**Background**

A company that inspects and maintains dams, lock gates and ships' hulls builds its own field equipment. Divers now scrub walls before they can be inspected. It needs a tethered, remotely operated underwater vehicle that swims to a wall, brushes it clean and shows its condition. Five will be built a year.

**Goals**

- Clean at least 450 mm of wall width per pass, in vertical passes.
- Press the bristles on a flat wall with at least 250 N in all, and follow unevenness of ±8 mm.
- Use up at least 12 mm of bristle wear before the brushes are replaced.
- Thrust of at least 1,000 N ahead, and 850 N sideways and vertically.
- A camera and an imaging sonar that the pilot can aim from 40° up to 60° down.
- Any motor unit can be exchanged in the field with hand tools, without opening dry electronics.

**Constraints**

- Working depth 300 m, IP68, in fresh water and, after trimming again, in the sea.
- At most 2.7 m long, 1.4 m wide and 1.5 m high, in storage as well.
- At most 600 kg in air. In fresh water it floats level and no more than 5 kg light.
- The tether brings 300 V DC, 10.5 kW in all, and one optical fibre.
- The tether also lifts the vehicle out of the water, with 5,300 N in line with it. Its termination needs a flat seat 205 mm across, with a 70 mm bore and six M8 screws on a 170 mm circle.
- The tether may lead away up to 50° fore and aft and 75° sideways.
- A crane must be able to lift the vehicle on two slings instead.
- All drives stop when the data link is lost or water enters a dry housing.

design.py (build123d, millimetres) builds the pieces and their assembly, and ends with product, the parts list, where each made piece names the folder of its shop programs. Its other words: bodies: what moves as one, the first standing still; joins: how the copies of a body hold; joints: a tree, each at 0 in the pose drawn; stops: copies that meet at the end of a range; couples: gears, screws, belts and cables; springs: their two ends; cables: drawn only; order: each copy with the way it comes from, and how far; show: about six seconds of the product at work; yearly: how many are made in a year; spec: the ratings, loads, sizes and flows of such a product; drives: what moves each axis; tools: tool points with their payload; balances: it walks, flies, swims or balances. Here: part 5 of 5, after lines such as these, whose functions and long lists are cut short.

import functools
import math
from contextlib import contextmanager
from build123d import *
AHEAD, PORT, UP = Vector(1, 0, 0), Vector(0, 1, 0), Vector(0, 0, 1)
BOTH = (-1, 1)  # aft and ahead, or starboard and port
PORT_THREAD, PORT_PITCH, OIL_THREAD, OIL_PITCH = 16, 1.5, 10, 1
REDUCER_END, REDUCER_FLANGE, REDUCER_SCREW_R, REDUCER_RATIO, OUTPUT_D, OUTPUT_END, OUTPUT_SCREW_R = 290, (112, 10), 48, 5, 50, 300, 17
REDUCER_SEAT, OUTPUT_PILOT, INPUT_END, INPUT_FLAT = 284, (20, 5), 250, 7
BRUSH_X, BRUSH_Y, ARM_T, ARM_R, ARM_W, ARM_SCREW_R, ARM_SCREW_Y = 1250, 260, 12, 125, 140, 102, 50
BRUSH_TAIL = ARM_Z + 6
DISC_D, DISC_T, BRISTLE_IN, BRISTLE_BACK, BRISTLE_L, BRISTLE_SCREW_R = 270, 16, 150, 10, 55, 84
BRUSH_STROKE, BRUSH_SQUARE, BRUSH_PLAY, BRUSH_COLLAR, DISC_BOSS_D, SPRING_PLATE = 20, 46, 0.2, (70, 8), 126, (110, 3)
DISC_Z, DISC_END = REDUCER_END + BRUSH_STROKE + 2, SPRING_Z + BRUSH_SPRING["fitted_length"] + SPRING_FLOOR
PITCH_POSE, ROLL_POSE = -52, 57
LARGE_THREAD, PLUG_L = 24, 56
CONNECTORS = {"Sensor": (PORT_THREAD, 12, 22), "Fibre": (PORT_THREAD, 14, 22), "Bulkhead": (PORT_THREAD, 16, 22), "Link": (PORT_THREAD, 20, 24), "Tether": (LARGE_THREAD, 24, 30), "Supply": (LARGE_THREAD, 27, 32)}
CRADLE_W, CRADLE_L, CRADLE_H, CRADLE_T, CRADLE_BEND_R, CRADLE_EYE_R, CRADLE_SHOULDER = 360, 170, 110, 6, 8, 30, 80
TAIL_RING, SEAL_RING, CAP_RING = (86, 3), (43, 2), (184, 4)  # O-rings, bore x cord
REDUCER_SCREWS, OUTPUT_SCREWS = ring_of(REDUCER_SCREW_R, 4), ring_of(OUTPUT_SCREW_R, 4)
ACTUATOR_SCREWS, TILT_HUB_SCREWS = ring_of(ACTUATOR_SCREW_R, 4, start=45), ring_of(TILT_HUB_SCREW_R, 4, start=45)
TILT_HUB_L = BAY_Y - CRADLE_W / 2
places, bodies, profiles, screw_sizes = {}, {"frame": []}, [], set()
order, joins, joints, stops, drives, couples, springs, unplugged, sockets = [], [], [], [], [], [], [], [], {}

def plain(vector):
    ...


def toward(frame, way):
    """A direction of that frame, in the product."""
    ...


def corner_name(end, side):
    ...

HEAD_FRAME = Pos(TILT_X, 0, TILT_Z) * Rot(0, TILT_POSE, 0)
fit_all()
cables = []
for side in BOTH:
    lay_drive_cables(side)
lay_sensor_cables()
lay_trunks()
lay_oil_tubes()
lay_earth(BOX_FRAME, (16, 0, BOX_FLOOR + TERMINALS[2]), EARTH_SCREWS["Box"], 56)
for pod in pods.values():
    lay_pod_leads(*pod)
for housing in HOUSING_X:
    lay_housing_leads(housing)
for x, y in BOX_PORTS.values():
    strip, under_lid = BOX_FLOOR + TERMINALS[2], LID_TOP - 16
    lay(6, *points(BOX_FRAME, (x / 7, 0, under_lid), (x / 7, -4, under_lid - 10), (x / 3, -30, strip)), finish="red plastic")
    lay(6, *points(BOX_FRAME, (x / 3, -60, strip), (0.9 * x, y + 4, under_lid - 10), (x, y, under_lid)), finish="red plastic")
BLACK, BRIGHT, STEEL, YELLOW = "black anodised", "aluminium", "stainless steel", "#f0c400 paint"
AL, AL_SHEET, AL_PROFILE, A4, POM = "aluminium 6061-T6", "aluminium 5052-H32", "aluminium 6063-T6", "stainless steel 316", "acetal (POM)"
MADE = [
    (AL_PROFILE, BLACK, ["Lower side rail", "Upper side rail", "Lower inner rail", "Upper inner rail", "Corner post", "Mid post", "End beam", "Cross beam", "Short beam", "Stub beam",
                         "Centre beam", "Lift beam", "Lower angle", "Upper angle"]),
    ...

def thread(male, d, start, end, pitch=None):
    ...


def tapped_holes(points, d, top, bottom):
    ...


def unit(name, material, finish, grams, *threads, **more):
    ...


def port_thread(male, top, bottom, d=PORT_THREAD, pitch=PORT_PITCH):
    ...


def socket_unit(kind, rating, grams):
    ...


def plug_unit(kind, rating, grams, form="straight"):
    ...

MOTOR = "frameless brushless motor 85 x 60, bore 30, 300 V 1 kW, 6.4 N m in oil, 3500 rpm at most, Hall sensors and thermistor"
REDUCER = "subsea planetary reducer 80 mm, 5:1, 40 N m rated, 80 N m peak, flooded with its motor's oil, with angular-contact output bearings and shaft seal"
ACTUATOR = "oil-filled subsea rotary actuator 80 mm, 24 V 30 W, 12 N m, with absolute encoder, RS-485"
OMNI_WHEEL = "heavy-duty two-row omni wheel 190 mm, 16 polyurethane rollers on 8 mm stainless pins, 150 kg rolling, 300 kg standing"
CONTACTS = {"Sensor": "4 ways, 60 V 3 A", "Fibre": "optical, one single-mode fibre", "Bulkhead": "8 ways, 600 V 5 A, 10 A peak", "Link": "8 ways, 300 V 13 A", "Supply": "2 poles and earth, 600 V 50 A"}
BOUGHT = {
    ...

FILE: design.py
    "Bleed screw": unit("sealing screw plug M5 with O-ring, A4", A4, STEEL, 2, thread(True, 5, UP * 0, UP * -6)),
    **{name + " O-ring": {"bought": "ORING %dx%d" % size, "material": "rubber NBR"} for name, size in (("Tail", TAIL_RING), ("Seal", SEAL_RING), ("Cap", CAP_RING))},
    "Oil plug": unit("oil fill plug M10x1 with O-ring and relief valve, A4", A4, STEEL, 8, port_thread(True, 0, -8, OIL_THREAD, OIL_PITCH)),
    "Port plug": unit("vent and blanking plug M16x1.5 with O-ring, A4", A4, STEEL, 25, port_thread(True, 0, -12)),
    "Straight fitting": unit("compression fitting M10x1 with O-ring, for 6 mm tube, A4", A4, STEEL, 16, port_thread(True, 0, -8, OIL_THREAD, OIL_PITCH)),
    "Elbow fitting": unit("swivel elbow compression fitting M10x1 with O-ring, for 6 mm tube, A4", A4, STEEL, 24, port_thread(True, 0, -8, OIL_THREAD, OIL_PITCH)),
    "Stator": unit(MOTOR, "laminated silicon steel and copper", "copper", 1150),
    "Rotor": unit(MOTOR, "steel ring with neodymium magnets", "nickel", 880),
    "Reducer case": unit(REDUCER, AL, BLACK, 1100, *tapped_holes(REDUCER_SCREWS, 6, REDUCER_SEAT, REDUCER_SEAT - REDUCER_FLANGE[1])),
    "Reducer input": unit(REDUCER, "case-hardening steel 16MnCr5", "steel", 90),
    "Reducer output": unit(REDUCER, A4, STEEL, 650, *tapped_holes(OUTPUT_SCREWS, 6, OUTPUT_END, OUTPUT_END - 18), *tapped_holes([Vector()], 8, OUTPUT_END + OUTPUT_PILOT[1], OUTPUT_END - 15)),
    "Bristle ring": unit("ring brush 270 mm, nylon tufts 55 long", "PA6", "#2a2622 plastic", 700),
    "Wheel hub": unit(OMNI_WHEEL, AL, "#77786c paint", 1500),
    "Wheel rollers": unit(OMNI_WHEEL, "polyurethane rubber", "black rubber", 430),
    "Tilt actuator case": unit(ACTUATOR, AL, BLACK, 1700, *tapped_holes(ACTUATOR_SCREWS, 5, 0, -14)),
    "Tilt actuator output": unit(ACTUATOR, A4, STEEL, 400, *tapped_holes(TILT_HUB_SCREWS, 5, TILT_HUB_L, TILT_HUB_L - 14)),
    **{kind + " socket": socket_unit(kind, CONTACTS[kind], grams) for kind, grams in (("Sensor", 45), ("Fibre", 50), ("Bulkhead", 55), ("Link", 70), ("Supply", 140))},
    **{kind + " plug": plug_unit(kind, CONTACTS[kind], grams) for kind, grams in (("Sensor", 25), ("Fibre", 30), ("Link", 55), ("Supply", 95))},
    "Straight plug": plug_unit("Bulkhead", CONTACTS["Bulkhead"], 45),
    "Elbow plug": plug_unit("Bulkhead", CONTACTS["Bulkhead"], 50, "right-angle"),
    "Tether socket": socket_unit("Tether", "hybrid, 600 V 60 A, earth and fibre", 130),
    "Tether cap": unit("pressure cap for the tether socket", "acetal (POM)", "black plastic", 18, port_thread(False, 7, 20, CONNECTORS["Tether"][1])),
    "Terminal strip": unit("terminal strip, 5 ways, 600 V 60 A, with fibre splice tray", "PA6-GF30 V0", "grey plastic", 260),
    "Depth sensor": unit("depth sensor 50 bar, M24x1.5, 24 V, RS-485", A4, STEEL, 100, port_thread(True, 0, -16, LARGE_THREAD)),
    "Converter 24 V": unit("isolated DC/DC converter 300 V to 24 V, 400 W, with input fuse, on its base plate", AL, BRIGHT, 300),
    "Converter 15 V": unit("isolated DC/DC converter 300 V to 15 V, 100 W, with input fuse, on its base plate", AL, BRIGHT, 280),
    "Contactor": unit("sealed DC contactor 450 V 50 A, 24 V coil, with precharge", "PA6-GF30 V0", "black plastic", 190),
    "Brake chopper": unit("brake chopper for a 300 V bus, on at 340 V, with 47 ohm resistor, 100 W, 2.4 kW peak", AL, BRIGHT, 380),
    "Bus isolator": unit("isolated RS-485 repeater, 24 V 1 W, reinforced insulation for 600 V", "PA6-GF30 V0", "black plastic", 60),
    "Leak probe": unit("water leak probe with two stainless pins", "PA6-GF30 V0", "black plastic", 18),
    "Power module": unit("three-phase IGBT power module STGIPS14K60, 600 V 14 A, SDIP-25L, insulated base", "epoxy on copper and ceramic", "black plastic", 13),
    "Computer": unit("fanless embedded computer with Ethernet switch, 24 V 15 W", AL, BLACK, 380),
    "Fibre multiplexer": unit("fibre multiplexer for video, Ethernet and serial lines, 24 V 6 W", AL, BRIGHT, 260),
    "Attitude sensor": unit("attitude and heading sensor, 24 V 1 W, RS-485", AL, "#d9531e paint", 70),
    "Compensator": unit("spring-loaded oil compensator 1 l, 0.3 bar, with outlet for 6 mm tube and level sensor 24 V 1 W, RS-485", "acetal (POM)", "black plastic", 2600),
    "Beacon": unit("USBL positioning beacon, 24 V 20 W, 300 m", AL, "#26262a paint", 5200),
    "Echo sounder": unit("upward-looking echo sounder, 24 V 8 W, 300 m", AL, "#0c0c0c paint", 2600),
    "Imaging sonar": unit("multibeam imaging sonar, 24 V 30 W, 300 m", AL, "#3a3b3d paint", 3600),
    "Camera": unit("subsea camera 1080p, 24 V 5 W, 300 m", AL, BLACK, 800),
    "Lamp": unit("subsea LED lamp 24 V 40 W, dimmable, 300 m", AL, BLACK, 380),
}
ALL_DRIVES = lambda kind, turn: {name: turn * end * side for end in BOTH for side in BOTH for name in [f"{corner_name(end, side)} {kind}"]}

product = {
    "name": "Work-class cleaning and inspection ROV",
    "yearly": 5,
    "pieces": {**{name: {"folder": name.lower().replace(" ", "_"), "material": material, "finish": finish} for material, finish, names in MADE for name in names}, **BOUGHT},
    "bodies": bodies,
    "joins": joins,
    "joints": joints,
    "stops": stops,
    "couples": couples,
    "springs": springs,
    "drives": drives,
    "tools": [*[{"on": f"Brush disc-{k}", "at": [BRUSH_X, side * BRUSH_Y, BRUSH_TAIL - DISC_Z - DISC_T], "payload_kg": 20} for k, side in enumerate(BOTH, 1)],
              {"on": "Tilt cradle-1", "at": plain((HEAD_FRAME * Pos(0, 0, CRADLE_H)).position), "payload_kg": 1}],
    "balances": True,  # it swims
    "cables": cables,
    "order": order,
    "show": [
        {"move": {"tether pitch": -PITCH_POSE, "tether roll": -ROLL_POSE, **ALL_DRIVES("lift", 720)}, "seconds": 1.5},
        {"move": {"head tilt": 75, "front starboard brush head": BRUSH_STROKE / 2, "front port brush head": BRUSH_STROKE / 2, **ALL_DRIVES("level", 720), **ALL_DRIVES("lift", 1440)}, "seconds": 1.5},
        {"move": {"front starboard brush": 720, "front port brush": -720, **ALL_DRIVES("level", 1800), **ALL_DRIVES("lift", 2520),
                  **{f"{corner_name(end, side)} wheel": 360 * side for end in BOTH for side in BOTH}}, "seconds": 2, "steady": True},
        {"move": {"head tilt": 0, "tether pitch": 0, "tether roll": 0}, "seconds": 1.5},
    ],
    "spec": {"grams": 525000, "volts": 300, "watts": 10500, "ip": 68,
             "loads": [{"on": "Tether flange-1", "newtons": 5300, "way": plain(toward(places["Tether flange"][0], UP))}]},  # the tether lifts the vehicle
}
